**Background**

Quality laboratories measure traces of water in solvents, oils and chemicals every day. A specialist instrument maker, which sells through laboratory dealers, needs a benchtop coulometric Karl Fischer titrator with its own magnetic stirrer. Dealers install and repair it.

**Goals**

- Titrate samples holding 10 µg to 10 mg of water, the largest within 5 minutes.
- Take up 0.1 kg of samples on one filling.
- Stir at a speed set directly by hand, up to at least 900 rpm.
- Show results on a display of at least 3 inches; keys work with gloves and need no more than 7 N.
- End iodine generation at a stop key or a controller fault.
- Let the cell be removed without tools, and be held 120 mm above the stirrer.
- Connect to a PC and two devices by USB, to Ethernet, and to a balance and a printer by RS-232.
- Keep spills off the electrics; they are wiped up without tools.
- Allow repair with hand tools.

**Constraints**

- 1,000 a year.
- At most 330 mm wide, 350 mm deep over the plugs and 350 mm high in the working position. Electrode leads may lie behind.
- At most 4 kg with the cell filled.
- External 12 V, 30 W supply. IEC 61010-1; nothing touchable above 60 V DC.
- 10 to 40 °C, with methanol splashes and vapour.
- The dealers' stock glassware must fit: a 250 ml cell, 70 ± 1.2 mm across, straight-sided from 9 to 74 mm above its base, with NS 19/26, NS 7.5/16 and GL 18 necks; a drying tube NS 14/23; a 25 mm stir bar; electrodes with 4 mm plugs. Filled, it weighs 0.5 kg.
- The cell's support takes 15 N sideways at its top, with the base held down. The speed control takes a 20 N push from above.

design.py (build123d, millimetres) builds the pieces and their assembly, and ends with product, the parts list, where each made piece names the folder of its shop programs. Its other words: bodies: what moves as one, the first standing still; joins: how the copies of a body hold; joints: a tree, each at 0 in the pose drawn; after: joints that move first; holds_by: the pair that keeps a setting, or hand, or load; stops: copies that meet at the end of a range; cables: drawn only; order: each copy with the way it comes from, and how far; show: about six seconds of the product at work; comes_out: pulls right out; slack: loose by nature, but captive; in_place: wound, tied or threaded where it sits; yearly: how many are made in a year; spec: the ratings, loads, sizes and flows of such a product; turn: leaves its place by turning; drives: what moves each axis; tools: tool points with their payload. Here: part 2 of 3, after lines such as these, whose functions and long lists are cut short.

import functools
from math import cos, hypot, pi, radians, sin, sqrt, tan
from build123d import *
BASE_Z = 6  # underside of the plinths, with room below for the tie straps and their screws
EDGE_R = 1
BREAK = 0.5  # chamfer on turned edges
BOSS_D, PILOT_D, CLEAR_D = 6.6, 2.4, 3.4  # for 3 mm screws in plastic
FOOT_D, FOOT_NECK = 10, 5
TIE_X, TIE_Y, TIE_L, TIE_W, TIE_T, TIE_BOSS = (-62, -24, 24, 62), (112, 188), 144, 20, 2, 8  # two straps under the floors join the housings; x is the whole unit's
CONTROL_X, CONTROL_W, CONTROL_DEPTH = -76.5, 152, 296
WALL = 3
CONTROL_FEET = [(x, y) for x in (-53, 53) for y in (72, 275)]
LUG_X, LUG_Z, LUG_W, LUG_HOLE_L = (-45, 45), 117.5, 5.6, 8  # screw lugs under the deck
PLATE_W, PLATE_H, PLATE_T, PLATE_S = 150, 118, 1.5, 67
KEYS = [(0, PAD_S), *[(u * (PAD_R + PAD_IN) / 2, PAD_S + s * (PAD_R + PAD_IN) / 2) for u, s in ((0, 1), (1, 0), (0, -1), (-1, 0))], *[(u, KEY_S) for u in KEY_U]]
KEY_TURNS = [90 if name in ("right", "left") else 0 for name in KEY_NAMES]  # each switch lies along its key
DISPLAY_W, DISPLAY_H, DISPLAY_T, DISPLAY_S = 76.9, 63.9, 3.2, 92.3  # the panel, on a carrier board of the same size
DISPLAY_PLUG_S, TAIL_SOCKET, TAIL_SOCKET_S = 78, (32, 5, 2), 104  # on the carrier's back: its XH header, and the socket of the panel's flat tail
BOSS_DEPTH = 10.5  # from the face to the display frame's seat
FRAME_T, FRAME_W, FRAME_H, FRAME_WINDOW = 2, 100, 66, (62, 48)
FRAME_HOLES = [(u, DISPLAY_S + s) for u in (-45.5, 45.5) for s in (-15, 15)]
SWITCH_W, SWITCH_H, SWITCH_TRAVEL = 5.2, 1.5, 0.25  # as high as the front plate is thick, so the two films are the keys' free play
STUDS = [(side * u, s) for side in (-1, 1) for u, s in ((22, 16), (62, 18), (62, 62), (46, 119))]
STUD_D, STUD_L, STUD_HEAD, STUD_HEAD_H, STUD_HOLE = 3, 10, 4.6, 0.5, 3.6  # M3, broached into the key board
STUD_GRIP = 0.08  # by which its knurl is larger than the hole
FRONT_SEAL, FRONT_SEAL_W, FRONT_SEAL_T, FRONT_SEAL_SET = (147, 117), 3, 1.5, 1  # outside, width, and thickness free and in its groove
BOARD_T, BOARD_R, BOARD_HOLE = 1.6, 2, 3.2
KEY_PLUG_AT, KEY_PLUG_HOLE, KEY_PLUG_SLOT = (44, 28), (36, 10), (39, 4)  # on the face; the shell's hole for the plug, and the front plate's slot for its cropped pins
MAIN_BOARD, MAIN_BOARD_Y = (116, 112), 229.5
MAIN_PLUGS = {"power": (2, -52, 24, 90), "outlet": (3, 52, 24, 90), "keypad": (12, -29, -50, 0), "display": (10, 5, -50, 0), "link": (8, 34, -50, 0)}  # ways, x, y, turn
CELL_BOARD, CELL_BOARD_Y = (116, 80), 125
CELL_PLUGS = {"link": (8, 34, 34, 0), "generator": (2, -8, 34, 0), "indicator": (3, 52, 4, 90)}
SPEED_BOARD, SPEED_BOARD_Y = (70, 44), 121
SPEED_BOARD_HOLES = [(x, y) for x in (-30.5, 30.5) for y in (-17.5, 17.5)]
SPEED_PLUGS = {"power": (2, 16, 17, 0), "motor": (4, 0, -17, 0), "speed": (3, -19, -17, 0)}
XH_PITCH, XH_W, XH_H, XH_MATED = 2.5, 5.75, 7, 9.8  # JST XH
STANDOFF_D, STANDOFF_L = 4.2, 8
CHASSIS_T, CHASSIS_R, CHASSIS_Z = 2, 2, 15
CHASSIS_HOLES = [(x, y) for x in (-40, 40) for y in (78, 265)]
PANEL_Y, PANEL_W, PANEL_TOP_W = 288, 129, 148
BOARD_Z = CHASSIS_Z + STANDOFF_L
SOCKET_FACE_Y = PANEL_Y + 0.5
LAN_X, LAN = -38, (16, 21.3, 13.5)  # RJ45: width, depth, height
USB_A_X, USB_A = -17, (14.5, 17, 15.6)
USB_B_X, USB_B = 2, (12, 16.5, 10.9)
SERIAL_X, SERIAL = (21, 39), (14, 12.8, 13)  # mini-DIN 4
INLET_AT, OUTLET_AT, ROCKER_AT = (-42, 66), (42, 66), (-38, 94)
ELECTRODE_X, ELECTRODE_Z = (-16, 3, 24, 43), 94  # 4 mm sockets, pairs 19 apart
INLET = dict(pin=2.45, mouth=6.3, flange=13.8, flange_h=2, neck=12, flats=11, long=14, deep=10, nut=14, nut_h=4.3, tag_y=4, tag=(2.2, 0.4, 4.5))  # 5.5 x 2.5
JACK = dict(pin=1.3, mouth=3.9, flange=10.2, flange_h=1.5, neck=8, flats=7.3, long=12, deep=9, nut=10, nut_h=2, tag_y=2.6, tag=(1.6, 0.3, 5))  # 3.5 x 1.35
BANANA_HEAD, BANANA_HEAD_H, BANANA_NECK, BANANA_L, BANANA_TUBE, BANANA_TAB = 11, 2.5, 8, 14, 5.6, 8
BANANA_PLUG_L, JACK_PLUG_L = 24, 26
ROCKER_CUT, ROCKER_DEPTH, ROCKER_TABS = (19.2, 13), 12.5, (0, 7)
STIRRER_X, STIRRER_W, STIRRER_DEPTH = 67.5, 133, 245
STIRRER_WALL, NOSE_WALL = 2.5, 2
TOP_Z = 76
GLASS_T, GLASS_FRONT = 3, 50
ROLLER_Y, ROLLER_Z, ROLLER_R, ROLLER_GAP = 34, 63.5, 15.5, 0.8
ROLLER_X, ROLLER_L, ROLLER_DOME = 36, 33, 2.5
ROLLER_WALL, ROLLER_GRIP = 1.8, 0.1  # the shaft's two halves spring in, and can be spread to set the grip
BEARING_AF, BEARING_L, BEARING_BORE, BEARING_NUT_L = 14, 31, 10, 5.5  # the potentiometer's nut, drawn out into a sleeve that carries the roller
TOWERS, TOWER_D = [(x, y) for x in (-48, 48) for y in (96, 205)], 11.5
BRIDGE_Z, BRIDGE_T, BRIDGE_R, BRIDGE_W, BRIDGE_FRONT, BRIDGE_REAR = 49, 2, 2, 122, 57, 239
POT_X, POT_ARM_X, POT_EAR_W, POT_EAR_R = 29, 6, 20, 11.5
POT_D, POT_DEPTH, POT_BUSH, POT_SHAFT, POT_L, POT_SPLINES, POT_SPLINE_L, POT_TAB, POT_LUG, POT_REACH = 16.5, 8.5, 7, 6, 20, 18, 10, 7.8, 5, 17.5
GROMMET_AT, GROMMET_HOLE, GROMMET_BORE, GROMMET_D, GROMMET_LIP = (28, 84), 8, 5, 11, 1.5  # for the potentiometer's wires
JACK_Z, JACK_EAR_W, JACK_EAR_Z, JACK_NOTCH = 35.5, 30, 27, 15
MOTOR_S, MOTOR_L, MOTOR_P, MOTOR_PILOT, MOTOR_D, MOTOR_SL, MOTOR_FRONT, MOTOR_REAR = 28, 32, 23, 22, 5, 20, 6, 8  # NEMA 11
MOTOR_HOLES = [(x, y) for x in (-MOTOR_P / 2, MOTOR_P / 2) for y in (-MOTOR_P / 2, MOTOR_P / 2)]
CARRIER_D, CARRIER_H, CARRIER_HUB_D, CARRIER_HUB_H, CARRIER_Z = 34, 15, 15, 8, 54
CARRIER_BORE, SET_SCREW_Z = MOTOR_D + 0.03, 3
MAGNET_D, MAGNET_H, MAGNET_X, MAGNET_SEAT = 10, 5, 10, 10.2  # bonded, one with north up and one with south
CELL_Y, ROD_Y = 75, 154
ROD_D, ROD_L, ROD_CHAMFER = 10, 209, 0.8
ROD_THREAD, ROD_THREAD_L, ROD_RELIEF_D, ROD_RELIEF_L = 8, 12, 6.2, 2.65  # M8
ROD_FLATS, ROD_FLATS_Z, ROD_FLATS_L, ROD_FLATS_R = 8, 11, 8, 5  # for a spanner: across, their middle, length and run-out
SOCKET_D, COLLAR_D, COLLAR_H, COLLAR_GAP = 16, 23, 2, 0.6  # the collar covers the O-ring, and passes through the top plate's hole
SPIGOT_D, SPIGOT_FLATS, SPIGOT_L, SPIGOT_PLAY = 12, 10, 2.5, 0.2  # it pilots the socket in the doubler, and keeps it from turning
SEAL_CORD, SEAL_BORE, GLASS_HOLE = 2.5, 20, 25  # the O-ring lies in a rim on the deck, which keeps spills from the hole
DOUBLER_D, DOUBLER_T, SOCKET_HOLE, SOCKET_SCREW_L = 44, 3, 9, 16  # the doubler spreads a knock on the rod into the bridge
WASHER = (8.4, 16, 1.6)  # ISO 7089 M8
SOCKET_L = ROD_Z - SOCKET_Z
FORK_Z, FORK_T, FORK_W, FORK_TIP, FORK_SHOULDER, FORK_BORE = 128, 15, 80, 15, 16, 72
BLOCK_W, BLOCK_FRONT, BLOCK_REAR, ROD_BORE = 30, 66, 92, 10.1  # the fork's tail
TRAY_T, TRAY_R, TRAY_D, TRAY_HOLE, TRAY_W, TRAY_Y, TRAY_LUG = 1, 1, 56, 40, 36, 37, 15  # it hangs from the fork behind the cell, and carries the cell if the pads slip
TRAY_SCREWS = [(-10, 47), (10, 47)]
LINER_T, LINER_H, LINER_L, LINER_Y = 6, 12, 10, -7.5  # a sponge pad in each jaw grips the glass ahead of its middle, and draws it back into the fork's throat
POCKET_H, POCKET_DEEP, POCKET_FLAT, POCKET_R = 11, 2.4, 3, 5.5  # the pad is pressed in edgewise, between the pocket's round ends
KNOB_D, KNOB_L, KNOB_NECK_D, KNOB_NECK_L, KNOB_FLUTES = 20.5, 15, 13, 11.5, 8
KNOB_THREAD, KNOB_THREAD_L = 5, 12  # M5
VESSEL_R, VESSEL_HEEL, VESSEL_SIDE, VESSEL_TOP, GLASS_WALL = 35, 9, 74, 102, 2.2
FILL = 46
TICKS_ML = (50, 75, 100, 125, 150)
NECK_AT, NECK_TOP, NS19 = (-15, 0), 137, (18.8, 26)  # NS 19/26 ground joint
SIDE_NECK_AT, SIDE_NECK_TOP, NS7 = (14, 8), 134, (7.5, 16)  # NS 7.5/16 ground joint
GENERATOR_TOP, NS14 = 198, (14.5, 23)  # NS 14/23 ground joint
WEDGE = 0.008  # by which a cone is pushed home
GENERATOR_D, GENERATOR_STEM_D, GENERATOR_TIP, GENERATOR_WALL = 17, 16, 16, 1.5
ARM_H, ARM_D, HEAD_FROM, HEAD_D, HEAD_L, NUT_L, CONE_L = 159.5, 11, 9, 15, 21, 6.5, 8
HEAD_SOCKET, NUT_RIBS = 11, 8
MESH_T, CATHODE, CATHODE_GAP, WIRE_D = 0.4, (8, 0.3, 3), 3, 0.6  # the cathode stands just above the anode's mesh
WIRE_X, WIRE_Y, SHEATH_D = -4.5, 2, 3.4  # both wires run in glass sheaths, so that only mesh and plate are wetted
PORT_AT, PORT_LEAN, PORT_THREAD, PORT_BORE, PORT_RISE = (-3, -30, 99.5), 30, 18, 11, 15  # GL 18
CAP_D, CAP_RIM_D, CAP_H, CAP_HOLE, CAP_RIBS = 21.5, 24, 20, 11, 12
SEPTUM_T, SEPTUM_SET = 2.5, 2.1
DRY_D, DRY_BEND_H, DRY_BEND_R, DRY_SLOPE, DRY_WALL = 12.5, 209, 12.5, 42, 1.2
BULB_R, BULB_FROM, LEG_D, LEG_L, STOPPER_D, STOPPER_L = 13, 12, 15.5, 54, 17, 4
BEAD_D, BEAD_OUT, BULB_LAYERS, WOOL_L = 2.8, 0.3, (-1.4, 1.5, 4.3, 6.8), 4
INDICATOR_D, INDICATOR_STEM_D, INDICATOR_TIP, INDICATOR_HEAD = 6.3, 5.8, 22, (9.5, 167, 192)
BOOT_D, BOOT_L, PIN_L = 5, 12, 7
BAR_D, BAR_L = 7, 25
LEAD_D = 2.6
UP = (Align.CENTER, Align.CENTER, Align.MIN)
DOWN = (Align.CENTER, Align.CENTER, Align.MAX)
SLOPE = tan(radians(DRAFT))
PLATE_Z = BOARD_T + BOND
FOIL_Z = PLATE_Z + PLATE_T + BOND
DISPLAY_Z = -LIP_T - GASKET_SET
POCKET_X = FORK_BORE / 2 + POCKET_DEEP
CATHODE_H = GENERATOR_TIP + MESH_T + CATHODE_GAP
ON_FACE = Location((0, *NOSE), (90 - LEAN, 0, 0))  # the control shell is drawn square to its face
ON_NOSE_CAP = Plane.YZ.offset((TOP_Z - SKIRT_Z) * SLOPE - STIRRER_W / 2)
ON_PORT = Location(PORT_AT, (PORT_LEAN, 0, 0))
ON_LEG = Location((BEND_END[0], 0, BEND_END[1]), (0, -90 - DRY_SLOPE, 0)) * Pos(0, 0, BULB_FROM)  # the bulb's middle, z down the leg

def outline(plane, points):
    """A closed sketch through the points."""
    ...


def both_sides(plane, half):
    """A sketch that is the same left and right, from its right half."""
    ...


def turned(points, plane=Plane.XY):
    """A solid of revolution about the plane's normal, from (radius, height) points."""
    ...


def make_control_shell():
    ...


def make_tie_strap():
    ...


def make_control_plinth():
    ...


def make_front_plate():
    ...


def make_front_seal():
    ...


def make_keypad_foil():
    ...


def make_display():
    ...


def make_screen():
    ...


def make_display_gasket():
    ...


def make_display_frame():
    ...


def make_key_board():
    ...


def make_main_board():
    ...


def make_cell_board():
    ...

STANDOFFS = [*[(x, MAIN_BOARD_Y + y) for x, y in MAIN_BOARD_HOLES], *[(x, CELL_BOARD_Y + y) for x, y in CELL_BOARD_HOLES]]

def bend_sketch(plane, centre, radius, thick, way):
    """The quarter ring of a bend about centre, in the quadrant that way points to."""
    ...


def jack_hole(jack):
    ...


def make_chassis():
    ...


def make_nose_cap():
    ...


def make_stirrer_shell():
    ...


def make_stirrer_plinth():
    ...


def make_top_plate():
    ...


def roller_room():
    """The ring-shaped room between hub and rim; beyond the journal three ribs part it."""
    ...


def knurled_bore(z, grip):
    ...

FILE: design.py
@functools.cache
def make_roller():
    """Along z from its open end; the bore takes the 6 mm shaft with 18 splines."""
    rim, top, seat = (ROLLER_R - ROLLER_L * SLOPE, ROLLER_L), ROLLER_L + ROLLER_DOME, POT_X + POT_L - ROLLER_X
    with BuildPart() as roller:
        with BuildSketch(Plane.XZ) as profile:
            with BuildLine():
                TangentArc((0, top), rim, tangent=(1, 0))
                Polyline(rim, (ROLLER_R, 0), (0, 0), (0, top))
            make_face()
            fillet([v for v in profile.vertices() if v.X > 1 and v.Y > 1], EDGE_R)
        revolve(axis=Axis.Z)
        add(roller_room(), mode=Mode.SUBTRACT)
        loft([knurled_bore(2, ROLLER_GRIP - 2 * (seat - 2) * SLOPE), knurled_bore(seat, ROLLER_GRIP)], ruled=True, mode=Mode.SUBTRACT)
        add(turned([(0, 1), (POT_SHAFT / 2 + 0.3, 1), (POT_SHAFT / 2 + 0.1, 2.5), (POT_SHAFT / 2 - 0.4, 3), (0, 3)]), mode=Mode.SUBTRACT)
        add(turned([(0, seat), (2.5, seat), (2.2, ROLLER_L + 0.4), (0, ROLLER_L + 0.4)]), mode=Mode.SUBTRACT)
    return roller.part


def make_roller_bearing():
    nut, bore = POT_BUSH / 2, BEARING_BORE / 2
    with BuildPart() as bearing:
        with BuildSketch():
            RegularPolygon(BEARING_AF / 2, 6, major_radius=False)
        extrude(amount=BEARING_L)
        add(turned([(0, 0), (nut, 0), (nut, BEARING_NUT_L), (bore, BEARING_NUT_L), (bore, BEARING_L - BREAK), (bore + BREAK, BEARING_L), (0, BEARING_L)]), mode=Mode.SUBTRACT)  # M7 x 0.75
    return bearing.part


POT_BEND_X = POT_X - BRIDGE_R
JACK_BEND_Y = BRIDGE_REAR - BRIDGE_T - BRIDGE_R
SPEED_STANDOFFS = [(x, SPEED_BOARD_Y + y) for x, y in SPEED_BOARD_HOLES]


def bridge_floor():
    half, front, rear = BRIDGE_W / 2, ROLLER_Y - POT_EAR_W / 2, JACK_BEND_Y - 3
    with BuildSketch() as floor:
        add(outline(Plane.XY, [(-half, BRIDGE_FRONT), (POT_ARM_X, BRIDGE_FRONT), (POT_ARM_X, front), (POT_BEND_X, front), (POT_BEND_X, BRIDGE_FRONT), (half, BRIDGE_FRONT),
                               (half, rear), (JACK_EAR_W / 2, rear), (JACK_EAR_W / 2, JACK_BEND_Y), (-JACK_EAR_W / 2, JACK_BEND_Y), (-JACK_EAR_W / 2, rear), (-half, rear)]))
        fillet([v for v in floor.vertices() if abs(v.X) > half - 1 or v.Y < BRIDGE_FRONT + 1 and (v.X < POT_ARM_X + 1 or v.Y > front + 1)], 3)
        with Locations((0, CELL_Y)):
            Circle(MOTOR_PILOT / 2 + 0.1, mode=Mode.SUBTRACT)
            with Locations(*MOTOR_HOLES):
                Circle(2.9 / 2, mode=Mode.SUBTRACT)
        with Locations(*TOWERS):
            Circle(CLEAR_D / 2, mode=Mode.SUBTRACT)
        with Locations(*SPEED_STANDOFFS):
            Circle(STANDOFF_D / 2, mode=Mode.SUBTRACT)
        with Locations((0, ROD_Y)):
            Circle(SOCKET_HOLE / 2, mode=Mode.SUBTRACT)
        with Locations(GROMMET_AT):
            Circle(GROMMET_HOLE / 2, mode=Mode.SUBTRACT)
    return floor.sketch


def pot_ear():
    """In (y, z)."""
    with BuildSketch() as ear:
        with Locations((ROLLER_Y, BRIDGE_Z + BRIDGE_T + BRIDGE_R)):
            Rectangle(POT_EAR_W, 30, align=(Align.CENTER, Align.MIN))
        with Locations((ROLLER_Y, ROLLER_Z)):
            SlotCenterPoint((0, -20), (0, 0), 2 * POT_EAR_R, mode=Mode.INTERSECT)
            Circle(7.3 / 2, mode=Mode.SUBTRACT)
        with Locations((ROLLER_Y, ROLLER_Z + POT_TAB)):
            Circle(3 / 2, mode=Mode.SUBTRACT)
    return ear.sketch


def jack_ear():
    """In (x, z)."""
    with BuildSketch() as ear:
        add(both_sides(Plane.XY, [(JACK_EAR_W / 2, JACK_EAR_Z), (JACK_EAR_W / 2, BRIDGE_Z - BRIDGE_R)]))
        fillet(ear.vertices().group_by(Axis.Y)[0], 3)
        with Locations((0, JACK_Z)):
            add(jack_hole(JACK), mode=Mode.SUBTRACT)
    return ear.sketch


def make_bridge():
    with BuildPart() as bridge:
        extrude(Pos(0, 0, BRIDGE_Z) * bridge_floor(), BRIDGE_T, dir=(0, 0, 1))
        extrude(bend_sketch(Plane.XZ.offset(-ROLLER_Y), (POT_BEND_X, BRIDGE_Z + BRIDGE_T + BRIDGE_R), BRIDGE_R, BRIDGE_T, (1, -1)), POT_EAR_W / 2, both=True)
        extrude(Plane.YZ.offset(POT_X) * pot_ear(), BRIDGE_T, dir=(1, 0, 0))
        extrude(bend_sketch(Plane.YZ, (JACK_BEND_Y, BRIDGE_Z - BRIDGE_R), BRIDGE_R, BRIDGE_T, (1, 1)), JACK_EAR_W / 2, both=True)
        extrude(Plane.XZ.offset(-BRIDGE_REAR) * jack_ear(), BRIDGE_T, dir=(0, -1, 0))
    return bridge.part


def spigot_outline(play=0):
    with BuildSketch() as spigot:
        Circle((SPIGOT_D + play) / 2)
        Rectangle(2 * SPIGOT_D, SPIGOT_FLATS + play, mode=Mode.INTERSECT)
    return spigot.sketch


def doubler_outline():
    with BuildSketch() as doubler:
        Circle(DOUBLER_D / 2)
        add(spigot_outline(SPIGOT_PLAY), mode=Mode.SUBTRACT)
    return doubler.sketch


def make_doubler():
    with BuildPart() as doubler:
        extrude(doubler_outline(), DOUBLER_T)
    return doubler.part


def make_magnet_carrier():
    r, hub, bore = CARRIER_D / 2, CARRIER_HUB_D / 2, CARRIER_BORE / 2
    with BuildPart() as carrier:
        add(turned([(bore + BREAK, 0), (hub - BREAK, 0), (hub, BREAK), (hub, CARRIER_HUB_H), (r, CARRIER_HUB_H), (r, CARRIER_H), (bore, CARRIER_H), (bore, BREAK)]))
        with Locations(*[(x, 0, CARRIER_H) for x in (-MAGNET_X, MAGNET_X)]):
            Cylinder(MAGNET_SEAT / 2, MAGNET_H, align=DOWN, mode=Mode.SUBTRACT)
        with Locations(Location((0, 0, SET_SCREW_Z), (90, 0, 0))):
            Cylinder(3 / 2, r, align=UP, mode=Mode.SUBTRACT)  # M3
    return carrier.part


# ---- Stand
def make_rod():
    r, t, relief = ROD_D / 2, ROD_THREAD / 2, ROD_RELIEF_D / 2
    with BuildPart() as rod:
        add(turned([(0, -ROD_THREAD_L), (t - ROD_CHAMFER, -ROD_THREAD_L), (t, ROD_CHAMFER - ROD_THREAD_L), (t, -ROD_RELIEF_L), (relief, -ROD_RELIEF_L), (relief, 0), (r, 0), (r, ROD_L), (0, ROD_L)]))
        chamfer(rod.edges().group_by(Axis.Z)[-1], ROD_CHAMFER)
        with BuildSketch(Plane.XZ):
            with Locations(*[(side * (ROD_FLATS / 2 + ROD_FLATS_R), ROD_FLATS_Z) for side in (-1, 1)]):
                SlotCenterToCenter(ROD_FLATS_L, 2 * ROD_FLATS_R, rotation=90)
        extrude(amount=r, both=True, mode=Mode.SUBTRACT)
    return rod.part


def make_rod_socket():
    with BuildPart() as socket:
        Cylinder(SOCKET_D / 2, SOCKET_L, align=UP)
        with Locations((0, 0, SOCKET_L)):
            Cylinder(COLLAR_D / 2, COLLAR_H, align=DOWN)
        rims = socket.edges().filter_by(GeomType.CIRCLE).sort_by(Axis.Z)
        chamfer([rims[0], rims[-1]], BREAK)
        with BuildPart():
            add(turned([(0, 0), (SPIGOT_D / 2, 0), (SPIGOT_D / 2, BREAK - SPIGOT_L), (SPIGOT_D / 2 - BREAK, -SPIGOT_L), (0, -SPIGOT_L)]))
            extrude(spigot_outline(), -SPIGOT_L, mode=Mode.INTERSECT)
        Cylinder(ROD_THREAD / 2, 2 * SOCKET_L, mode=Mode.SUBTRACT)  # M8 through
    return socket.part


def fork_outline():
    half, block = FORK_W / 2, BLOCK_W / 2
    with BuildSketch() as fork:
        add(both_sides(Plane.XY, [(half, -FORK_TIP), (half, FORK_SHOULDER), (block, BLOCK_FRONT), (block, BLOCK_REAR)]))
        fillet([v for v in fork.vertices() if v.Y > 0], 7)
        SlotCenterPoint((0, -FORK_TIP), (0, VESSEL_R - FORK_BORE / 2), FORK_BORE, mode=Mode.SUBTRACT)  # its throat sets the cell over the rotor
        fillet([v for v in fork.vertices() if v.Y < 1 - FORK_TIP], 1)
    return fork.sketch


def liner_seat():
    with BuildSketch() as seat:
        with Locations(*[(side * (POCKET_X - POCKET_R), LINER_Y) for side in (-1, 1)]):
            SlotCenterToCenter(POCKET_FLAT, 2 * POCKET_R, rotation=90)
    return seat.sketch


def make_fork():
    with BuildPart() as fork:
        extrude(fork_outline(), FORK_T, dir=(0, 0, 1))
        extrude(Pos(0, 0, FORK_T / 2) * liner_seat(), POCKET_H / 2, both=True, mode=Mode.SUBTRACT)
        with Locations((0, ROD_Y - CELL_Y)):
            Cylinder(ROD_BORE / 2, FORK_T, align=UP, mode=Mode.SUBTRACT)
        with Locations(*TRAY_SCREWS):
            Cylinder(PILOT_D / 2, 8.5, align=UP, mode=Mode.SUBTRACT)
        with Locations(Location((BLOCK_W / 2, ROD_Y - CELL_Y, FORK_T / 2), (0, 90, 0))):
            Cylinder(KNOB_THREAD / 2, BLOCK_W / 2, align=DOWN, mode=Mode.SUBTRACT)  # M5, two diameters long
    return fork.part


def make_liner():
    with BuildPart() as liner:
        with BuildSketch():
            Rectangle(LINER_T, LINER_L)
            with Locations((LINER_T / 2 - POCKET_R, 0)):  # the pocket's ends press its two back edges round
                SlotCenterToCenter(POCKET_FLAT, 2 * POCKET_R, rotation=90, mode=Mode.INTERSECT)
        extrude(amount=LINER_H / 2, both=True)
    return liner.part


def make_cell_tray():
    """Heights from the fork's underside; the tray lies on the top plate when the fork is down."""
    t, r, half, floor = TRAY_T, TRAY_R, TRAY_W / 2, TOP_Z - FORK_Z
    with BuildPart() as tray:
        with BuildSketch(Plane.XY.offset(floor)):
            Circle(TRAY_D / 2)
            Rectangle(TRAY_W, TRAY_Y - r, align=(Align.CENTER, Align.MIN))
            Circle(TRAY_HOLE / 2, mode=Mode.SUBTRACT)
        extrude(amount=t)
        extrude(bend_sketch(Plane.YZ, (TRAY_Y - r, floor + t + r), r, t, (1, -1)), half, both=True)
        extrude(outline(Plane.YZ, [(TRAY_Y, floor + t + r), (TRAY_Y + t, floor + t + r), (TRAY_Y + t, -t - r), (TRAY_Y, -t - r)]), half, both=True)
        extrude(bend_sketch(Plane.YZ, (TRAY_Y + t + r, -t - r), r, t, (-1, 1)), half, both=True)
        with BuildSketch():
            with Locations((0, TRAY_Y + t + r)):
                Rectangle(TRAY_W, TRAY_LUG, align=(Align.CENTER, Align.MIN))
            with Locations(*TRAY_SCREWS):
                Circle(CLEAR_D / 2, mode=Mode.SUBTRACT)
        extrude(amount=-t)
    return tray.part


def make_knob():
    r, neck, top = KNOB_D / 2, KNOB_NECK_D / 2, KNOB_NECK_L + KNOB_L
    with BuildPart() as knob:
        add(turned([(0, 0), (neck, 0), (neck, KNOB_NECK_L), (r, KNOB_NECK_L + 3), (r, top - 3.5), (r - 1.5, top - 1), (r - 5, top), (0, top)]))
        with PolarLocations(r + 2.2, KNOB_FLUTES):
            Cylinder(3, top, align=UP, mode=Mode.SUBTRACT)
        add(make_knob_stud(), mode=Mode.SUBTRACT)
    return knob.part


def make_knob_stud():
    with BuildPart() as stud:
        with Locations((0, 0, -KNOB_THREAD_L)):
            Cylinder(KNOB_THREAD / 2, KNOB_THREAD_L + KNOB_NECK_L, align=UP)
        chamfer(stud.edges().group_by(Axis.Z)[0], 0.6)
        with BuildSketch(Plane.XY.offset(KNOB_NECK_L)):  # the head is moulded into the knob
            RegularPolygon(4, 6, major_radius=False)
        extrude(amount=3.5)
    return stud.part


# ---- Cell
def cone(joint, top, wedge=0):
    """A ground joint's cone, taper 1:10: its (radius, height) at the small and at the large end."""
    d, long = joint
    return [((d + wedge) / 2 - long / 20, top - long), ((d + wedge) / 2, top)]


def flask(inset):
    r, heel = VESSEL_R - inset, VESSEL_HEEL - inset
    with BuildPart() as body:
        with BuildSketch(Plane.XZ):
            with BuildLine():
                Line((0, inset), (r - heel, inset))
                TangentArc((r - heel, inset), (r, VESSEL_HEEL), tangent=(1, 0))
                Line((r, VESSEL_HEEL), (r, VESSEL_SIDE))
                EllipticalCenterArc((0, VESSEL_SIDE), r, VESSEL_TOP - VESSEL_SIDE - inset, start_angle=0, arc_size=90)
                Line((0, VESSEL_TOP - inset), (0, inset))
            make_face()
        revolve(axis=Axis.Z)
    return body.part


def neck(joint, top, wall, rim, rim_h, flare):
    """A neck's outside: a flare out of the shoulder, the socket and a beaded rim."""
    (low, foot), (high, _) = cone(joint, top)
    with BuildPart() as part:
        with BuildSketch(Plane.XZ):
            with BuildLine():
                Polyline((low + wall + flare, VESSEL_TOP - 14), (0, VESSEL_TOP - 14), (0, top), (high + wall, top))
                ThreePointArc((high + wall, top), (rim, top - rim_h / 2), (high + wall, top - rim_h))
                Line((high + wall, top - rim_h), (low + wall, foot))
                TangentArc((low + wall, foot), (low + wall + flare, VESSEL_TOP - 14), tangent=(0, -1))
            make_face()
        revolve(axis=Axis.Z)
    return part.part


@functools.cache
def make_vessel():
    with BuildPart() as vessel:
        add(flask(0))
        with Locations(NECK_AT):
            add(neck(NS19, NECK_TOP, 1.6, 12.8, 5, 5))
        with Locations(SIDE_NECK_AT):
            add(neck(NS7, SIDE_NECK_TOP, 1.5, 6.3, 4, 4.5))
        with Locations(ON_PORT):
            add(turned([(0, -14), (9, -14), (7.8, -3), (7.8, 2), (PORT_THREAD / 2, 3), (PORT_THREAD / 2, PORT_RISE - 1), (8.2, PORT_RISE), (0, PORT_RISE)]))
        add(flask(GLASS_WALL), mode=Mode.SUBTRACT)
        for at, joint, top, mouth in ((NECK_AT, NS19, NECK_TOP, 2.5), (SIDE_NECK_AT, NS7, SIDE_NECK_TOP, 2)):
            small, large = cone(joint, top)
            with Locations(at):
                add(turned([(0, VESSEL_TOP - 18), (small[0] + mouth, VESSEL_TOP - 18), small, large, (0, top)]), mode=Mode.SUBTRACT)
        with Locations(ON_PORT * Pos(0, 0, PORT_RISE)):
            Cylinder(PORT_BORE / 2, 32, align=DOWN, mode=Mode.SUBTRACT)
        for ml in TICKS_ML:
            with BuildSketch(Plane.XZ.rotated((0, 0, -130))):
                with Locations((VESSEL_R, GLASS_WALL + 0.6 + ml * 1000 / (pi * (VESSEL_R - GLASS_WALL) ** 2))):
                    Rectangle(0.4, 0.6)
            revolve(axis=Axis.Z, revolution_arc=16 if ml % 50 else 30, mode=Mode.SUBTRACT)
    return vessel.part


def make_reagent():
    with BuildPart() as reagent:
        add(flask(GLASS_WALL))
        Cylinder(VESSEL_R, FILL, align=UP, mode=Mode.INTERSECT)
        Cylinder(BAR_L / 2 + 0.5, GLASS_WALL + BAR_D + 0.5, align=UP, mode=Mode.SUBTRACT)  # swept by the bar
        with Locations((*NECK_AT, GENERATOR_TIP - 1)):
            Cylinder(GENERATOR_STEM_D / 2 + 0.1, FILL, align=UP, mode=Mode.SUBTRACT)
        with Locations((*SIDE_NECK_AT, INDICATOR_TIP - PIN_L - 0.5)):
            Cylinder(INDICATOR_STEM_D / 2 + 0.1, FILL, align=UP, mode=Mode.SUBTRACT)
    return reagent.part


def make_stir_bar():
    with BuildPart() as bar:
        Cylinder(BAR_D / 2, BAR_L, rotation=(0, 90, 0))
        fillet(bar.edges().filter_by(GeomType.CIRCLE), BAR_D / 2 - 0.5)
    return bar.part


def make_generator_glass():
    r, stem, w = GENERATOR_D / 2, GENERATOR_STEM_D / 2, GENERATOR_WALL
    plug, socket = cone(NS19, NECK_TOP, WEDGE), cone(NS14, GENERATOR_TOP)
    waist = socket[0][1]
    with BuildPart() as glass:
        add(turned([(0, GENERATOR_TIP), (stem, GENERATOR_TIP), (stem, plug[0][1] - 1), *plug, (r, NECK_TOP + 2), (r, waist - 1), (r - 0.9, waist + 1), (r, GENERATOR_TOP - 5),
                    (r + 1.7, GENERATOR_TOP - 4), (r + 1.7, GENERATOR_TOP - 0.8), (r + 0.9, GENERATOR_TOP), (0, GENERATOR_TOP)]))
        with Locations(Location((0, 0, ARM_H), (0, -90, 0))):
            Cylinder(ARM_D / 2, HEAD_FROM + HEAD_SOCKET, align=UP)
        add(turned([(0, GENERATOR_TIP), (stem - w, GENERATOR_TIP), (stem - w, waist - 2), *socket, (0, GENERATOR_TOP)]), mode=Mode.SUBTRACT)
        for h, d in ((GENERATOR_TIP + 6.5, 6), (VESSEL_SIDE + 6, 3)):  # reagent flows through below, hydrogen leaves above
            with Locations(Location((0, 0, h), (90, 0, 0))):
                Cylinder(d / 2, 2 * r, mode=Mode.SUBTRACT)
        for y, foot in ((-WIRE_Y, GENERATOR_TIP + MESH_T), (WIRE_Y, CATHODE_H + CATHODE[2])):
            with Locations((WIRE_X, y, foot)):
                Cylinder(SHEATH_D / 2, ARM_H - 3 - foot, align=UP)
                Cylinder(WIRE_D / 2, ARM_H - 3 - foot, align=UP, mode=Mode.SUBTRACT)
            with Locations(Location((0, y, ARM_H), (0, -90, 0))):
                Cylinder(WIRE_D / 2, HEAD_FROM + HEAD_SOCKET, align=UP, mode=Mode.SUBTRACT)  # the wire is sealed in here
    return glass.part


def lead_wire(y, foot):
    """A platinum wire up the generator's inside and out along the side arm."""
    with BuildPart() as wire:
        with BuildLine():
            FilletPolyline((WIRE_X, y, foot), (WIRE_X, y, ARM_H), (-HEAD_FROM - HEAD_SOCKET, y, ARM_H), radius=1.2)
        with BuildSketch(Plane.XY.offset(foot)):
            with Locations((WIRE_X, y)):
                Circle(WIRE_D / 2)
        sweep()
    return wire.part


def make_generator_anode():
    with BuildPart() as anode:
        with BuildSketch(Plane.XY.offset(GENERATOR_TIP)):
            Circle(GENERATOR_STEM_D / 2 - GENERATOR_WALL)
            with GridLocations(1.6, 1.6, 5, 5):
                Rectangle(1.2, 1.2, mode=Mode.SUBTRACT)
        extrude(amount=MESH_T)
        add(lead_wire(-WIRE_Y, GENERATOR_TIP + MESH_T / 2))
    return anode.part


def make_generator_cathode():
    with BuildPart() as cathode:
        with Locations((-1, WIRE_Y, CATHODE_H)):
            Box(*CATHODE, align=UP)
        add(lead_wire(WIRE_Y, CATHODE_H + 1))
    return cathode.part


def make_generator_head():
    r, nut = HEAD_D / 2, HEAD_L + NUT_L
    with BuildPart() as head:
        add(turned([(ARM_D / 2, 0), (r - 0.6, 0), (r, 0.6), (r, HEAD_L - 0.5), (r - 0.8, HEAD_L), (r - 0.3, HEAD_L + 0.5), (r - 0.3, nut - 1), (r - 1.8, nut), (LEAD_D / 2 + 0.8, nut + CONE_L),
                    (0, nut + CONE_L), (0, HEAD_SOCKET), (ARM_D / 2, HEAD_SOCKET)]))
        with PolarLocations(r - 0.8, NUT_RIBS):
            with Locations((0, 0, HEAD_L + 1)):
                Cylinder(1, NUT_L - 2, align=UP)
    return head.part


def make_indicator_glass():
    plug = cone(NS7, SIDE_NECK_TOP, WEDGE)
    with BuildPart() as glass:
        add(turned([(0, INDICATOR_TIP), (INDICATOR_STEM_D / 2 - 0.8, INDICATOR_TIP), (INDICATOR_STEM_D / 2, INDICATOR_TIP + 1.5), (INDICATOR_STEM_D / 2, plug[0][1] - 1), *plug,
                    (INDICATOR_D / 2, SIDE_NECK_TOP + 2), (INDICATOR_D / 2, INDICATOR_HEAD[1] + 8), (0, INDICATOR_HEAD[1] + 8)]))
        with Locations((-1.3, 0, INDICATOR_TIP), (1.3, 0, INDICATOR_TIP)):
            Cylinder(WIRE_D / 2, INDICATOR_HEAD[1] + 8 - INDICATOR_TIP, align=UP, mode=Mode.SUBTRACT)
    return glass.part


def make_indicator_pin():
    with BuildPart() as pin:
        with Locations((0, 0, INDICATOR_TIP - PIN_L)):
            Cylinder(WIRE_D / 2, INDICATOR_HEAD[1] + 8 - INDICATOR_TIP + PIN_L, align=UP)
    return pin.part


def make_indicator_head():
    d, low, high = INDICATOR_HEAD
    with BuildPart() as head:
        with Locations((0, 0, low)):
            Cylinder(d / 2, high - low, align=UP)
        fillet(head.edges().filter_by(GeomType.CIRCLE), 0.8)
        with Locations((0, 0, low)):
            Cylinder(INDICATOR_D / 2, 8, align=UP, mode=Mode.SUBTRACT)
    return head.part


def make_indicator_boot():
    low = INDICATOR_HEAD[2]
    return turned([(0, low), (BOOT_D / 2, low), (BOOT_D / 2 - 0.4, low + BOOT_L), (0, low + BOOT_L)])


def drying_body(inset):
    """The drying tube's outside; with the wall as inset, its bore."""
    r, (small, large) = DRY_D / 2 - inset, cone(NS14, GENERATOR_TOP, WEDGE)
    ball, leg = BULB_R - inset, LEG_D / 2 - inset
    with BuildPart() as bulb:
        with BuildSketch(Plane.XZ):
            with BuildLine():
                Polyline((r, -sqrt(ball**2 - r**2)), (r, -BULB_FROM), (0, -BULB_FROM), (0, LEG_L), (leg, LEG_L), (leg, sqrt(ball**2 - leg**2)))
                ThreePointArc((leg, sqrt(ball**2 - leg**2)), (ball, 0), (r, -sqrt(ball**2 - r**2)))
            make_face()
        revolve(axis=Axis.Z)
    with BuildPart() as body:
        with BuildSketch(Plane.XY.offset(DRY_BEND_H)):
            Circle(r)
        revolve(axis=Axis((-DRY_BEND_R, 0, DRY_BEND_H), (0, -1, 0)), revolution_arc=90 + DRY_SLOPE)
        add(turned([(0, small[1]), *([(r - 0.3, small[1])] if inset else [small, large]), (r, GENERATOR_TOP + 2), (r, DRY_BEND_H), (0, DRY_BEND_H)]))
        add(ON_LEG * bulb.part)
    return body.part


def make_drying_tube():
    with BuildPart() as tube:
        add(drying_body(0))
        add(drying_body(DRY_WALL), mode=Mode.SUBTRACT)
    return tube.part


SIEVE_FROM, SIEVE_TO = -3, LEG_L - 2 * WOOL_L


@functools.cache
def make_sieve():
    """The packed charge as one body, with the outer beads standing out of it."""
    ball, leg, places = BULB_R - DRY_WALL - BEAD_OUT, LEG_D / 2 - DRY_WALL - BEAD_OUT, []
    sunk, throat = BEAD_D / 2 - BEAD_OUT + 0.03, sqrt(ball**2 - leg**2)
    rings = [(sqrt((ball - sunk) ** 2 - z**2), z) for z in BULB_LAYERS]
    rings += [(leg - sunk, SIEVE_TO - (k + 0.5) * BEAD_D) for k in range(int((SIEVE_TO - throat) / BEAD_D))]
    for k, (ring, z) in enumerate(rings):
        count = int(2 * pi * ring / BEAD_D - 0.5)
        places += [Location((0, 0, z), (0, 0, 360 * (i + 0.35 + k % 2 * 0.3) / count)) * Pos(-ring, 0) for i in range(count)]
    with BuildPart() as sieve:
        Sphere(ball)
        with Locations((0, 0, SIEVE_FROM)):
            Cylinder(BULB_R, BULB_R, align=DOWN, mode=Mode.SUBTRACT)
            Cylinder(leg, SIEVE_TO - SIEVE_FROM, align=UP)
        with Locations(*places):
            Sphere(BEAD_D / 2)
    return sieve.part


def make_bulb_wool():
    with BuildPart() as wool:
        Sphere(BULB_R - DRY_WALL)
        with Locations((0, 0, SIEVE_FROM)):
            Box(3 * BULB_R, 3 * BULB_R, BULB_R, align=DOWN, mode=Mode.INTERSECT)
    return wool.part


def make_end_wool():
    with BuildPart() as wool:
        with Locations((0, 0, SIEVE_TO)):
            Cylinder(LEG_D / 2 - DRY_WALL, WOOL_L, align=UP)
    return wool.part


def make_stopper():
    bore, inner = LEG_D / 2 - DRY_WALL + 0.04, LEG_L - WOOL_L
    return turned([(bore - 1.2, inner), (bore - 0.4, inner), (bore, inner + 0.8), (bore, LEG_L), (STOPPER_D / 2, LEG_L), (STOPPER_D / 2, LEG_L + STOPPER_L - 1), (STOPPER_D / 2 - 1, LEG_L + STOPPER_L),
                   (0.75, LEG_L + STOPPER_L), (0.75, LEG_L + STOPPER_L - 1.5), (bore - 1.2, LEG_L + STOPPER_L - 1.5)])


def make_septum_cap():
    r, seat = CAP_D / 2, PORT_RISE + SEPTUM_SET
    with BuildPart() as cap:
        add(turned([(PORT_THREAD / 2, 0), (CAP_RIM_D / 2, 0), (CAP_RIM_D / 2, 2.5), (r + 0.3, 3), (r - 0.3, CAP_H - 1), (r - 1.2, CAP_H), (CAP_HOLE / 2, CAP_H), (CAP_HOLE / 2, seat), (PORT_THREAD / 2, seat)]))
        with PolarLocations(r - 0.2, CAP_RIBS):
            add(turned([(0, 2), (1.2, 2), (0.6, CAP_H - 2.5), (0, CAP_H - 2.5)]))
    return cap.part


def make_septum():
    with BuildPart() as septum:
        Cylinder(PORT_THREAD / 2 - 0.5, SEPTUM_T, align=UP)
    return septum.part


# ---- Standard parts and units
def pan_screw(d, long, head, high, point=0.0):
    """Pan head with a cross recess; a tapping screw has a point."""
    tip = [(0.3, -long), (d / 2, point - long)] if point else [(d * 0.38, -long), (d / 2, d * 0.12 - long)]
    with BuildPart() as screw:
        add(turned([(0, -long), *tip, (d / 2, 0), (head / 2, 0), (head / 2, high), (0, high)]))
        fillet(screw.edges().group_by(Axis.Z)[-1], high * 0.5)
        with BuildSketch(Plane.XY.offset(high)):
            for angle in (0, 90):
                Rectangle(d, d / 4, rotation=angle)
        extrude(amount=-high * 0.6, mode=Mode.SUBTRACT)
    return screw.part


def make_short_screw():
    return pan_screw(3, 8, 5.7, 2.5, 2.4)


def make_long_screw():
    return pan_screw(3, 12, 5.7, 2.5, 2.4)


def make_stud():
    r, knurl, head = STUD_D / 2, (STUD_D + STUD_GRIP) / 2, STUD_HEAD / 2
    return turned([(0, STUD_HEAD_H - STUD_L), (r - 0.3, STUD_HEAD_H - STUD_L), (r, STUD_HEAD_H - STUD_L + 0.3), (r, -BOARD_T), (knurl, 0.2 - BOARD_T), (knurl, 0),
                   (head, 0), (head, STUD_HEAD_H), (0, STUD_HEAD_H)])


def make_lock_nut():
    with BuildPart() as nut:
        with BuildSketch():
            RegularPolygon(5.5 / 2, 6, major_radius=False)
        extrude(amount=2.4)
        add(turned([(0, 2.4), (2.6, 2.4), (2.6, 3.6), (2.2, 4), (0, 4)]))
        Cylinder(STUD_D / 2, 4, align=UP, mode=Mode.SUBTRACT)
    return nut.part


def make_washer():
    bore, d, thick = WASHER
    return turned([(bore / 2, 0), (d / 2, 0), (d / 2, thick), (bore / 2, thick)])


def make_board_screw():
    return pan_screw(3, 6, 5.6, 2.4)


def make_motor_screw():
    return pan_screw(2.5, 4, 5, 2.1)


def make_socket_screw():
    with BuildPart() as screw:
        add(turned([(0, -SOCKET_SCREW_L), (3.4, -SOCKET_SCREW_L), (4, 0.6 - SOCKET_SCREW_L), (4, 0), (6.5, 0), (6.5, 7.3), (5.8, 8), (0, 8)]))
        with BuildSketch(Plane.XY.offset(8)):
            RegularPolygon(3, 6, major_radius=False)
        extrude(amount=-4.4, mode=Mode.SUBTRACT)
    return screw.part


def make_set_screw():
    with BuildPart() as screw:
        add(turned([(0, -5), (1.15, -5), (1.5, -4.65), (1.5, 0), (0, 0)]))
        with BuildSketch():
            RegularPolygon(0.75, 6, major_radius=False)
        extrude(amount=-2, mode=Mode.SUBTRACT)
    return screw.part


def make_standoff():
    return turned([(1.5, 0), (STANDOFF_D / 2, 0), (STANDOFF_D / 2, STANDOFF_L), (1.5, STANDOFF_L)])


def make_magnet():
    with BuildPart() as magnet:
        Cylinder(MAGNET_D / 2, MAGNET_H, align=UP)
        chamfer(magnet.edges().filter_by(GeomType.CIRCLE), 0.15)
    return magnet.part


def make_socket_seal():
    with BuildPart() as seal:
        Torus((SOCKET_D + SEAL_CORD) / 2, SEAL_CORD / 2)
    return seal.part


def make_grommet():
    bore, neck_r, r, top = GROMMET_BORE / 2, GROMMET_HOLE / 2, GROMMET_D / 2, BRIDGE_T + GROMMET_LIP
    return turned([(bore, -GROMMET_LIP), (neck_r - 0.3, -GROMMET_LIP), (neck_r + 0.7, 0), (neck_r, 0), (neck_r, BRIDGE_T), (r, BRIDGE_T), (r, top), (bore, top)])


def push_in_foot(panel):
    r, neck_r = FOOT_D / 2, FOOT_NECK / 2
    return turned([(0, -BASE_Z), (r - 1, -BASE_Z), (r, 1.2 - BASE_Z), (r, 0), (neck_r, 0), (neck_r, panel), (neck_r + 0.7, panel), (neck_r - 0.8, panel + 3), (0, panel + 3)])


def make_control_foot():
    return push_in_foot(WALL)


def make_stirrer_foot():
    return push_in_foot(STIRRER_WALL)


def motor_block(top, tall):
    with BuildPart() as block:
        with Locations((0, 0, top)):
            Box(MOTOR_S, MOTOR_S, tall, align=DOWN)
        chamfer(block.edges().filter_by(Axis.Z), 2.5)
    return block.part


def make_motor_caps():
    with BuildPart() as caps:
        add(motor_block(0, MOTOR_FRONT))
        add(motor_block(MOTOR_REAR - MOTOR_L, MOTOR_REAR))
        Cylinder(MOTOR_PILOT / 2, 2, align=UP)
        with Locations((0, 0, 2)):
            Cylinder(MOTOR_D / 2 + 0.1, MOTOR_FRONT + 1, align=DOWN, mode=Mode.SUBTRACT)
        with Locations(*MOTOR_HOLES):
            Cylinder(2.5 / 2, 2.5, align=DOWN, mode=Mode.SUBTRACT)
    return caps.part


def make_motor_stator():
    return motor_block(-MOTOR_FRONT, MOTOR_L - MOTOR_FRONT - MOTOR_REAR)


def make_motor_shaft():
    with BuildPart() as shaft:
        with Locations((0, 0, MOTOR_SL)):
            Cylinder(MOTOR_D / 2, MOTOR_SL + MOTOR_FRONT - 1.2, align=DOWN)
        chamfer(shaft.edges().group_by(Axis.Z)[-1], 0.3)
    return shaft.part


def make_pot_body():
    with BuildPart() as body:
        Cylinder(POT_D / 2, POT_DEPTH, align=DOWN)
        fillet(body.edges().sort_by(Axis.Z)[0], 0.8)
        with Locations((0, -POT_REACH / 2 + 2.5, -2.6)):
            Box(3 * POT_LUG - 1, POT_REACH - 5, 1.4)
        with Locations(*[(x, -POT_REACH / 2, -3.55) for x in (-POT_LUG, 0, POT_LUG)]):
            Box(2.2, POT_REACH, 0.5)
        Cylinder(POT_BUSH / 2, POT_BUSH, align=UP)
        chamfer(body.edges().sort_by(Axis.Z)[-1], 0.3)
        with Locations((POT_TAB, 0, 0.5)):
            Box(0.9, 2.4, 2)
        with Locations((0, 0, -1.5)):
            Cylinder(POT_SHAFT / 2 + 0.06, POT_BUSH + 2, align=UP, mode=Mode.SUBTRACT)
    return body.part


def make_pot_shaft():
    with BuildPart() as shaft:
        with Locations((0, 0, POT_L)):
            Cylinder(POT_SHAFT / 2, POT_L + 1.4, align=DOWN)
        chamfer(shaft.edges().sort_by(Axis.Z)[-1], 0.5)
        with Locations((0, 0, POT_L)):
            Box(1, 10, POT_SPLINE_L, align=DOWN, mode=Mode.SUBTRACT)
            with PolarLocations(POT_SHAFT / 2, POT_SPLINES, start_angle=180 / POT_SPLINES):
                Box(0.5, 0.4, POT_SPLINE_L, align=DOWN, mode=Mode.SUBTRACT)
    return shaft.part


def panel_nut(flats, bore, high):
    with BuildPart() as nut:
        with BuildSketch():
            RegularPolygon(flats / 2, 6, major_radius=False)
            Circle(bore / 2 + 0.02, mode=Mode.SUBTRACT)
        extrude(amount=high)
    return nut.part


def make_inlet_nut():
    return panel_nut(INLET["nut"], INLET["neck"], INLET["nut_h"])


def make_jack_nut():
    return panel_nut(JACK["nut"], JACK["neck"], JACK["nut_h"])


def make_banana_nut():
    return panel_nut(10, BANANA_NECK, 2.5)


def jack_body(jack):
    with BuildPart() as body:
        Cylinder(jack["neck"] / 2, jack["long"], align=DOWN)
        Box(jack["neck"], jack["flats"], 2 * jack["long"], mode=Mode.INTERSECT)
        Cylinder(jack["flange"] / 2, jack["flange_h"], align=UP)
        chamfer(body.edges().group_by(Axis.Z)[-1], 0.5)
        with Locations((0, 0, jack["flange_h"])):
            Cylinder(jack["mouth"] / 2, jack["deep"], align=DOWN, mode=Mode.SUBTRACT)
        add(jack_metal(jack), mode=Mode.SUBTRACT)
    return body.part


def jack_metal(jack):
    with BuildPart() as metal:
        with Locations((0, 0, -jack["long"])):
            Cylinder(jack["pin"] / 2, jack["long"] + jack["flange_h"] - 1, align=UP)
        with Locations((0, 0, -jack["long"] + 1.5), (0, -jack["tag_y"], -jack["long"] + 1.5)):  # centre pin, sleeve: both are moulded in
            Box(jack["tag"][0], jack["tag"][1], jack["tag"][2] + 1.5, align=DOWN)
            Box(jack["pin"] + 1, 1, 0.8, align=UP)
    return metal.part


def make_inlet_body():
    return jack_body(INLET)


def make_inlet_metal():
    return jack_metal(INLET)


def make_jack_body():
    return jack_body(JACK)


def make_jack_metal():
    return jack_metal(JACK)


def make_jack_plug():
    pin, deep = JACK["pin"] / 2 - 0.003, JACK["deep"] - 0.5
    return turned([(pin, -deep), (1.75, -deep), (1.75, 0), (4, 0), (4, JACK_PLUG_L - 10), (2.3, JACK_PLUG_L), (0, JACK_PLUG_L), (0, -0.5), (pin, -0.5)])


def make_banana_body():
    return turned([(BANANA_TUBE / 2, -BANANA_L), (BANANA_NECK / 2, -BANANA_L), (BANANA_NECK / 2, 0), (BANANA_HEAD / 2, 0), (BANANA_HEAD / 2, BANANA_HEAD_H - 0.5),
                   (BANANA_HEAD / 2 - 0.5, BANANA_HEAD_H), (BANANA_TUBE / 2 + 0.5, BANANA_HEAD_H), (BANANA_TUBE / 2, BANANA_HEAD_H - 1)])


def make_banana_contact():
    with BuildPart() as contact:
        r = BANANA_TUBE / 2
        add(turned([(0, -BANANA_L - 0.8), (r + 0.7, -BANANA_L - 0.8), (r + 0.7, -BANANA_L), (r, -BANANA_L), (r, BANANA_HEAD_H - 1), (r + 0.5, BANANA_HEAD_H), (2, BANANA_HEAD_H), (2, 2 - BANANA_L), (0, 2 - BANANA_L)]))
        with Locations((0, 0, -BANANA_L)):
            Box(4.8, 0.8, BANANA_TAB, align=DOWN)
    return contact.part

def make_banana_plug():
    return turned([(0, -14), (1.4, -14), (2.02, -12.5), (2.02, 0), (4.2, 0), (4.2, BANANA_PLUG_L - 8), (2, BANANA_PLUG_L), (0, BANANA_PLUG_L)])


def make_rocker_housing():
    long, wide = ROCKER_CUT
    with BuildPart() as housing:
        Box(21, 15, 2, align=UP)
        fillet(housing.edges().filter_by(Axis.Z), 1)
        Box(long - 0.3, wide - 0.3, ROCKER_DEPTH, align=DOWN)
        for side in (-1, 1):  # snap wedges
            extrude(outline(Plane.XZ, [(side * (long / 2 - 0.2), -CHASSIS_T + 0.2), (side * (long / 2 + 0.55), -CHASSIS_T - 0.7), (side * (long / 2 - 0.2), -8)]), wide * 0.22, both=True)
        with Locations((0, 0, -4.6)):
            Box(long - 2.3, wide - 1.7, 10, align=UP, mode=Mode.SUBTRACT)
        with Locations(Location((0, 0, 1), (90, 0, 0))):
            Cylinder(0.65, wide - 0.8, mode=Mode.SUBTRACT)
        with Locations(*[(x, 0, -ROCKER_DEPTH) for x in ROCKER_TABS]):
            Box(0.8, 4.8, 7.5, align=DOWN)
    return housing.part


def make_rocker():
    r = ROCKER_CUT[0] / 2 - 1.3
    with BuildPart() as rocker:
        with BuildSketch(Plane.XZ):
            Circle(r)
            Polygon((0, 1.3), (-r, 2.8), (-r, -2), (r, -2), (r, 2.8), align=None, mode=Mode.INTERSECT)
        extrude(amount=ROCKER_CUT[1] / 2 - 1, both=True)
        Cylinder(0.6, ROCKER_CUT[1] - 0.9, rotation=(90, 0, 0))
    return rocker.part


def make_switch_body():
    with BuildPart() as body:
        Box(SWITCH_W, SWITCH_W, 0.9, align=UP)
        with GridLocations(SWITCH_W + 0.6, 3.7, 2, 2):
            Box(0.6, 0.5, 0.2, align=UP)
        with Locations((0, 0, 0.3)):
            Cylinder(1.05, 1, align=UP, mode=Mode.SUBTRACT)
    return body.part


def make_switch_button():
    return turned([(0, 0.3 + SWITCH_TRAVEL), (1, 0.3 + SWITCH_TRAVEL), (1, SWITCH_H - 0.1), (0.9, SWITCH_H), (0, SWITCH_H)])


def header(ways):
    """JST XH, upright: the shroud has a slot that keys the plug."""
    long = (ways - 1) * XH_PITCH
    with BuildPart() as shroud:
        Box(long + 4.9, XH_W, XH_H, align=UP)
        with Locations((0, 0, 2)):
            Box(long + 3.3, 4.1, XH_H, align=UP, mode=Mode.SUBTRACT)
        with Locations((0, XH_W / 2, 3)):
            Box(2.2, 2, XH_H, align=UP, mode=Mode.SUBTRACT)
    return shroud.part


def plug(ways):
    with BuildPart() as housing:
        with Locations((0, 0, 2)):
            Box((ways - 1) * XH_PITCH + 3.32, 4.12, XH_MATED - 2, align=UP)
        with Locations((0, 2.2, 3.5)):
            Box(1.8, 1.2, XH_MATED - 3.5, align=UP)
    return housing.part


def socket_can(size):
    """A board socket's can: its mouth lies at y = 0 and faces +y."""
    with BuildPart() as can:
        Box(*size, align=(Align.CENTER, Align.MAX, Align.MIN))
    return can.part


def make_lan_socket():
    with BuildPart() as socket:
        add(socket_can(LAN))
        extrude(both_sides(Plane.XZ, [(5.95, 2), (5.95, 8.9), (3.1, 8.9), (3.1, 10.5), (2, 10.5), (2, 11.8)]), 14, both=True, mode=Mode.SUBTRACT)  # 8P8C
    return socket.part


def make_usb_a_socket():
    with BuildPart() as socket:
        add(socket_can(USB_A))
        with BuildSketch(Plane.XZ):  # two USB-A mouths, each with its tongue
            with Locations((0, 3.5), (0, 12)):
                Rectangle(12.5, 5.1)
                with Locations((0, 1.1)):
                    Rectangle(11.1, 1.8, mode=Mode.SUBTRACT)
        extrude(amount=9, mode=Mode.SUBTRACT)
    return socket.part


def make_usb_b_socket():
    with BuildPart() as socket:
        add(socket_can(USB_B))
        with BuildSketch(Plane.XZ):  # USB-B
            add(both_sides(Plane.XY, [(4.2, 1.6), (4.2, 7.8), (2.7, 9.4)]))
            with Locations((0, 5.4)):
                Rectangle(5.6, 3.2, mode=Mode.SUBTRACT)
        extrude(amount=9, mode=Mode.SUBTRACT)
    return socket.part


def make_serial_socket():
    with BuildPart() as socket:
        add(socket_can(SERIAL))
        with BuildSketch(Plane.XZ):  # mini-DIN 4
            with Locations((0, SERIAL[2] / 2)):
                Circle(4.8)
                Circle(4, mode=Mode.SUBTRACT)
                with Locations((-2.05, 2), (2.05, 2), (-2.8, -0.5), (2.8, -0.5)):
                    Circle(0.5)
                with Locations((0, -2.3)):
                    Rectangle(2.2, 1.2)
        extrude(amount=7, mode=Mode.SUBTRACT)
    return socket.part


# ---- Places
CONTROL = Pos(CONTROL_X, 0, 0)
FACE = CONTROL * ON_FACE
STIRRER = Pos(STIRRER_X, 0, 0)
CELL = STIRRER * Pos(0, CELL_Y, TOP_Z + TRAY_T)
FLIP = Rot(180, 0, 0)
ON_DISPLAY = FACE * Pos(0, 0, DISPLAY_Z)
ON_MAIN = CONTROL * Pos(0, MAIN_BOARD_Y, BOARD_Z)
ON_CELL_BOARD = CONTROL * Pos(0, CELL_BOARD_Y, BOARD_Z)
SPEED_BOARD_Z = BRIDGE_Z + BRIDGE_T - STANDOFF_L
ON_SPEED = STIRRER * Location((0, SPEED_BOARD_Y, SPEED_BOARD_Z), (0, 180, 0))
ON_MOTOR = STIRRER * Pos(0, CELL_Y, BRIDGE_Z)
ON_POT = STIRRER * Plane((POT_X, ROLLER_Y, ROLLER_Z), (0, 0, 1), (1, 0, 0)).location
ON_FORK = STIRRER * Pos(0, CELL_Y, FORK_Z)
ON_KNOB = STIRRER * Location((ROD_D / 2 + KNOB_THREAD_L, ROD_Y, FORK_Z + FORK_T / 2), (0, 90, 0))
ON_GENERATOR = CELL * Pos(*NECK_AT)
ON_HEAD = ON_GENERATOR * Location((-HEAD_FROM, 0, ARM_H), (0, -90, 0))
ON_INDICATOR = CELL * Pos(*SIDE_NECK_AT)
IN_LEG = ON_GENERATOR * ON_LEG


def on_panel(x, z):
    """A place on the rear panel's outside, its z pointing out and its y up."""
    return CONTROL * Plane((x, PANEL_Y, z), (-1, 0, 0), (0, 1, 0)).location


def on_board(board, place):
    _, x, y, turn = place
    return board * Location((x, y, BOARD_T), (0, 0, turn))


def at_edge(x):
    return CONTROL * Pos(x, SOCKET_FACE_Y, BOARD_Z + BOARD_T)


ON_INLET, ON_OUTLET, ON_ROCKER = on_panel(*INLET_AT), on_panel(*OUTLET_AT), on_panel(*ROCKER_AT)
ON_JACK = STIRRER * Plane((0, BRIDGE_REAR, JACK_Z), (-1, 0, 0), (0, 1, 0)).location
BANANAS = [on_panel(x, ELECTRODE_Z) for x in ELECTRODE_X]
BEHIND_PANEL = Location((0, 0, -CHASSIS_T), (180, 0, 0))
ON_SWITCHES = [FACE * Location((u, s, BOARD_T), (0, 0, turn)) for (u, s), turn in zip(KEYS, KEY_TURNS)]
PLUGS = {
    2: [on_board(ON_MAIN, MAIN_PLUGS["power"]), on_board(ON_CELL_BOARD, CELL_PLUGS["generator"]), on_board(ON_SPEED, SPEED_PLUGS["power"])],
    3: [on_board(ON_MAIN, MAIN_PLUGS["outlet"]), on_board(ON_CELL_BOARD, CELL_PLUGS["indicator"]), on_board(ON_SPEED, SPEED_PLUGS["speed"])],
    4: [on_board(ON_SPEED, SPEED_PLUGS["motor"])],
    8: [on_board(ON_MAIN, MAIN_PLUGS["link"]), on_board(ON_CELL_BOARD, CELL_PLUGS["link"])],
    10: [on_board(ON_MAIN, MAIN_PLUGS["display"]), ON_DISPLAY * Pos(0, DISPLAY_PLUG_S, -DISPLAY_T - BOARD_T) * FLIP],
    12: [on_board(ON_MAIN, MAIN_PLUGS["keypad"]), FACE * Pos(*KEY_PLUG_AT) * FLIP],
}

if __name__ == "__main__":
    short_screw, board_screw, standoff = make_short_screw(), make_board_screw(), make_standoff()
    banana_body, banana_plug = make_banana_body(), make_banana_plug()
    assembly = Compound(children=[
        CONTROL * make_control_plinth(),  # Control plinth-1
        FACE * make_control_shell(),  # Control shell-1
        FACE * Pos(0, 0, PLATE_Z) * make_front_plate(),  # Front plate-1
        FACE * Pos(0, 0, FOIL_Z) * make_keypad_foil(),  # Keypad foil-1
        FACE * Pos(0, 0, -FRONT_SEAL_T) * make_front_seal(),  # Front seal-1
        *[FACE * Pos(u, s, BOARD_T) * make_stud() for u, s in STUDS],  # Keypad stud
        *[FACE * Pos(u, s, -WALL) * FLIP * make_lock_nut() for u, s in STUDS],  # Keypad nut
        ON_DISPLAY * make_display_gasket(),  # Display gasket-1
        ON_DISPLAY * make_display(),  # Display-1
        ON_DISPLAY * make_screen(),  # Display screen-1
        PLUGS[10][1] * header(10),  # Display header-1
        FACE * Pos(0, 0, -BOSS_DEPTH) * make_display_frame(),  # Display frame-1
        *[FACE * Pos(u, s, -BOSS_DEPTH - FRAME_T) * FLIP * short_screw for u, s in FRAME_HOLES],  # Tapping screw
        FACE * Pos(0, PLATE_S) * make_key_board(),  # Key board-1
        *[place * make_switch_body() for place in ON_SWITCHES],  # Key switch
        *[place * make_switch_button() for place in ON_SWITCHES],  # Key button
        *[CONTROL * Pos(x, y, BASE_Z) * make_control_foot() for x, y in CONTROL_FEET],  # Control foot
        CONTROL * make_chassis(),  # Chassis-1
        *[CONTROL * Pos(x, y, CHASSIS_Z + CHASSIS_T) * short_screw for x, y in CHASSIS_HOLES],  # Tapping screw
        *[on_panel(x, LUG_Z) * short_screw for x in LUG_X],  # Tapping screw
        *[CONTROL * Pos(x, y, CHASSIS_Z) * standoff for x, y in STANDOFFS],  # Standoff
        *[CONTROL * Pos(x, y, BOARD_Z + BOARD_T) * board_screw for x, y in STANDOFFS],  # Board screw
        ON_MAIN * make_main_board(),  # Main board-1
        ON_CELL_BOARD * make_cell_board(),  # Analogue board-1
        at_edge(LAN_X) * make_lan_socket(),  # Ethernet socket-1
        at_edge(USB_A_X) * make_usb_a_socket(),  # USB A socket-1
        at_edge(USB_B_X) * make_usb_b_socket(),  # USB B socket-1
        *[at_edge(x) * make_serial_socket() for x in SERIAL_X],  # Serial socket
        *[place * header(2) for place in PLUGS[2]],  # Header 2 way
        *[place * plug(2) for place in PLUGS[2]],  # Plug 2 way
        *[place * header(3) for place in PLUGS[3]],  # Header 3 way
        *[place * plug(3) for place in PLUGS[3]],  # Plug 3 way
        *[place * header(4) for place in PLUGS[4]],  # Header 4 way
        *[place * plug(4) for place in PLUGS[4]],  # Plug 4 way
        *[place * header(8) for place in PLUGS[8]],  # Header 8 way
        *[place * plug(8) for place in PLUGS[8]],  # Plug 8 way
        PLUGS[10][0] * header(10),  # Header 10 way-1
        *[place * plug(10) for place in PLUGS[10]],  # Plug 10 way
        *[place * header(12) for place in PLUGS[12]],  # Header 12 way
        *[place * plug(12) for place in PLUGS[12]],  # Plug 12 way
        ON_INLET * make_inlet_body(),  # Power inlet-1
        ON_INLET * make_inlet_metal(),  # Power inlet contacts-1
        ON_INLET * BEHIND_PANEL * make_inlet_nut(),  # Power inlet nut-1
        ON_ROCKER * make_rocker_housing(),  # Power switch-1
        ON_ROCKER * Location((0, 0, 1), (0, 10, 0)) * make_rocker(),  # Power switch rocker-1
        *[place * make_jack_body() for place in (ON_OUTLET, ON_JACK)],  # Stirrer socket
        *[place * make_jack_metal() for place in (ON_OUTLET, ON_JACK)],  # Stirrer socket contacts
        *[place * make_jack_nut() for place in (ON_OUTLET * BEHIND_PANEL, ON_JACK * Pos(0, 0, -BRIDGE_T) * FLIP)],  # Stirrer socket nut
        *[place * Pos(0, 0, JACK["flange_h"]) * make_jack_plug() for place in (ON_OUTLET, ON_JACK)],  # Stirrer lead plug
        BANANAS[0] * banana_body,  # Cathode socket-1
        BANANAS[1] * banana_body,  # Anode socket-1
        *[place * banana_body for place in BANANAS[2:]],  # Indicator socket
        *[place * make_banana_contact() for place in BANANAS],  # Socket contact
        *[place * BEHIND_PANEL * make_banana_nut() for place in BANANAS],  # Socket nut
        BANANAS[0] * Pos(0, 0, BANANA_HEAD_H) * banana_plug,  # Cathode plug-1
        BANANAS[1] * Pos(0, 0, BANANA_HEAD_H) * banana_plug,  # Anode plug-1
        *[place * Pos(0, 0, BANANA_HEAD_H) * banana_plug for place in BANANAS[2:]],  # Indicator plug
        *[Pos(0, y, BASE_Z - TIE_T) * make_tie_strap() for y in TIE_Y],  # Tie strap
        *[Pos(x, y, BASE_Z - TIE_T) * FLIP * short_screw for y in TIE_Y for x in TIE_X],  # Tapping screw
        STIRRER * make_stirrer_plinth(),  # Stirrer plinth-1
        STIRRER * make_stirrer_shell(),  # Stirrer shell-1
        STIRRER * ON_NOSE_CAP.location * make_nose_cap(),  # Nose cap-1
        STIRRER * Pos(0, 0, TOP_Z - GLASS_T) * make_top_plate(),  # Top plate-1
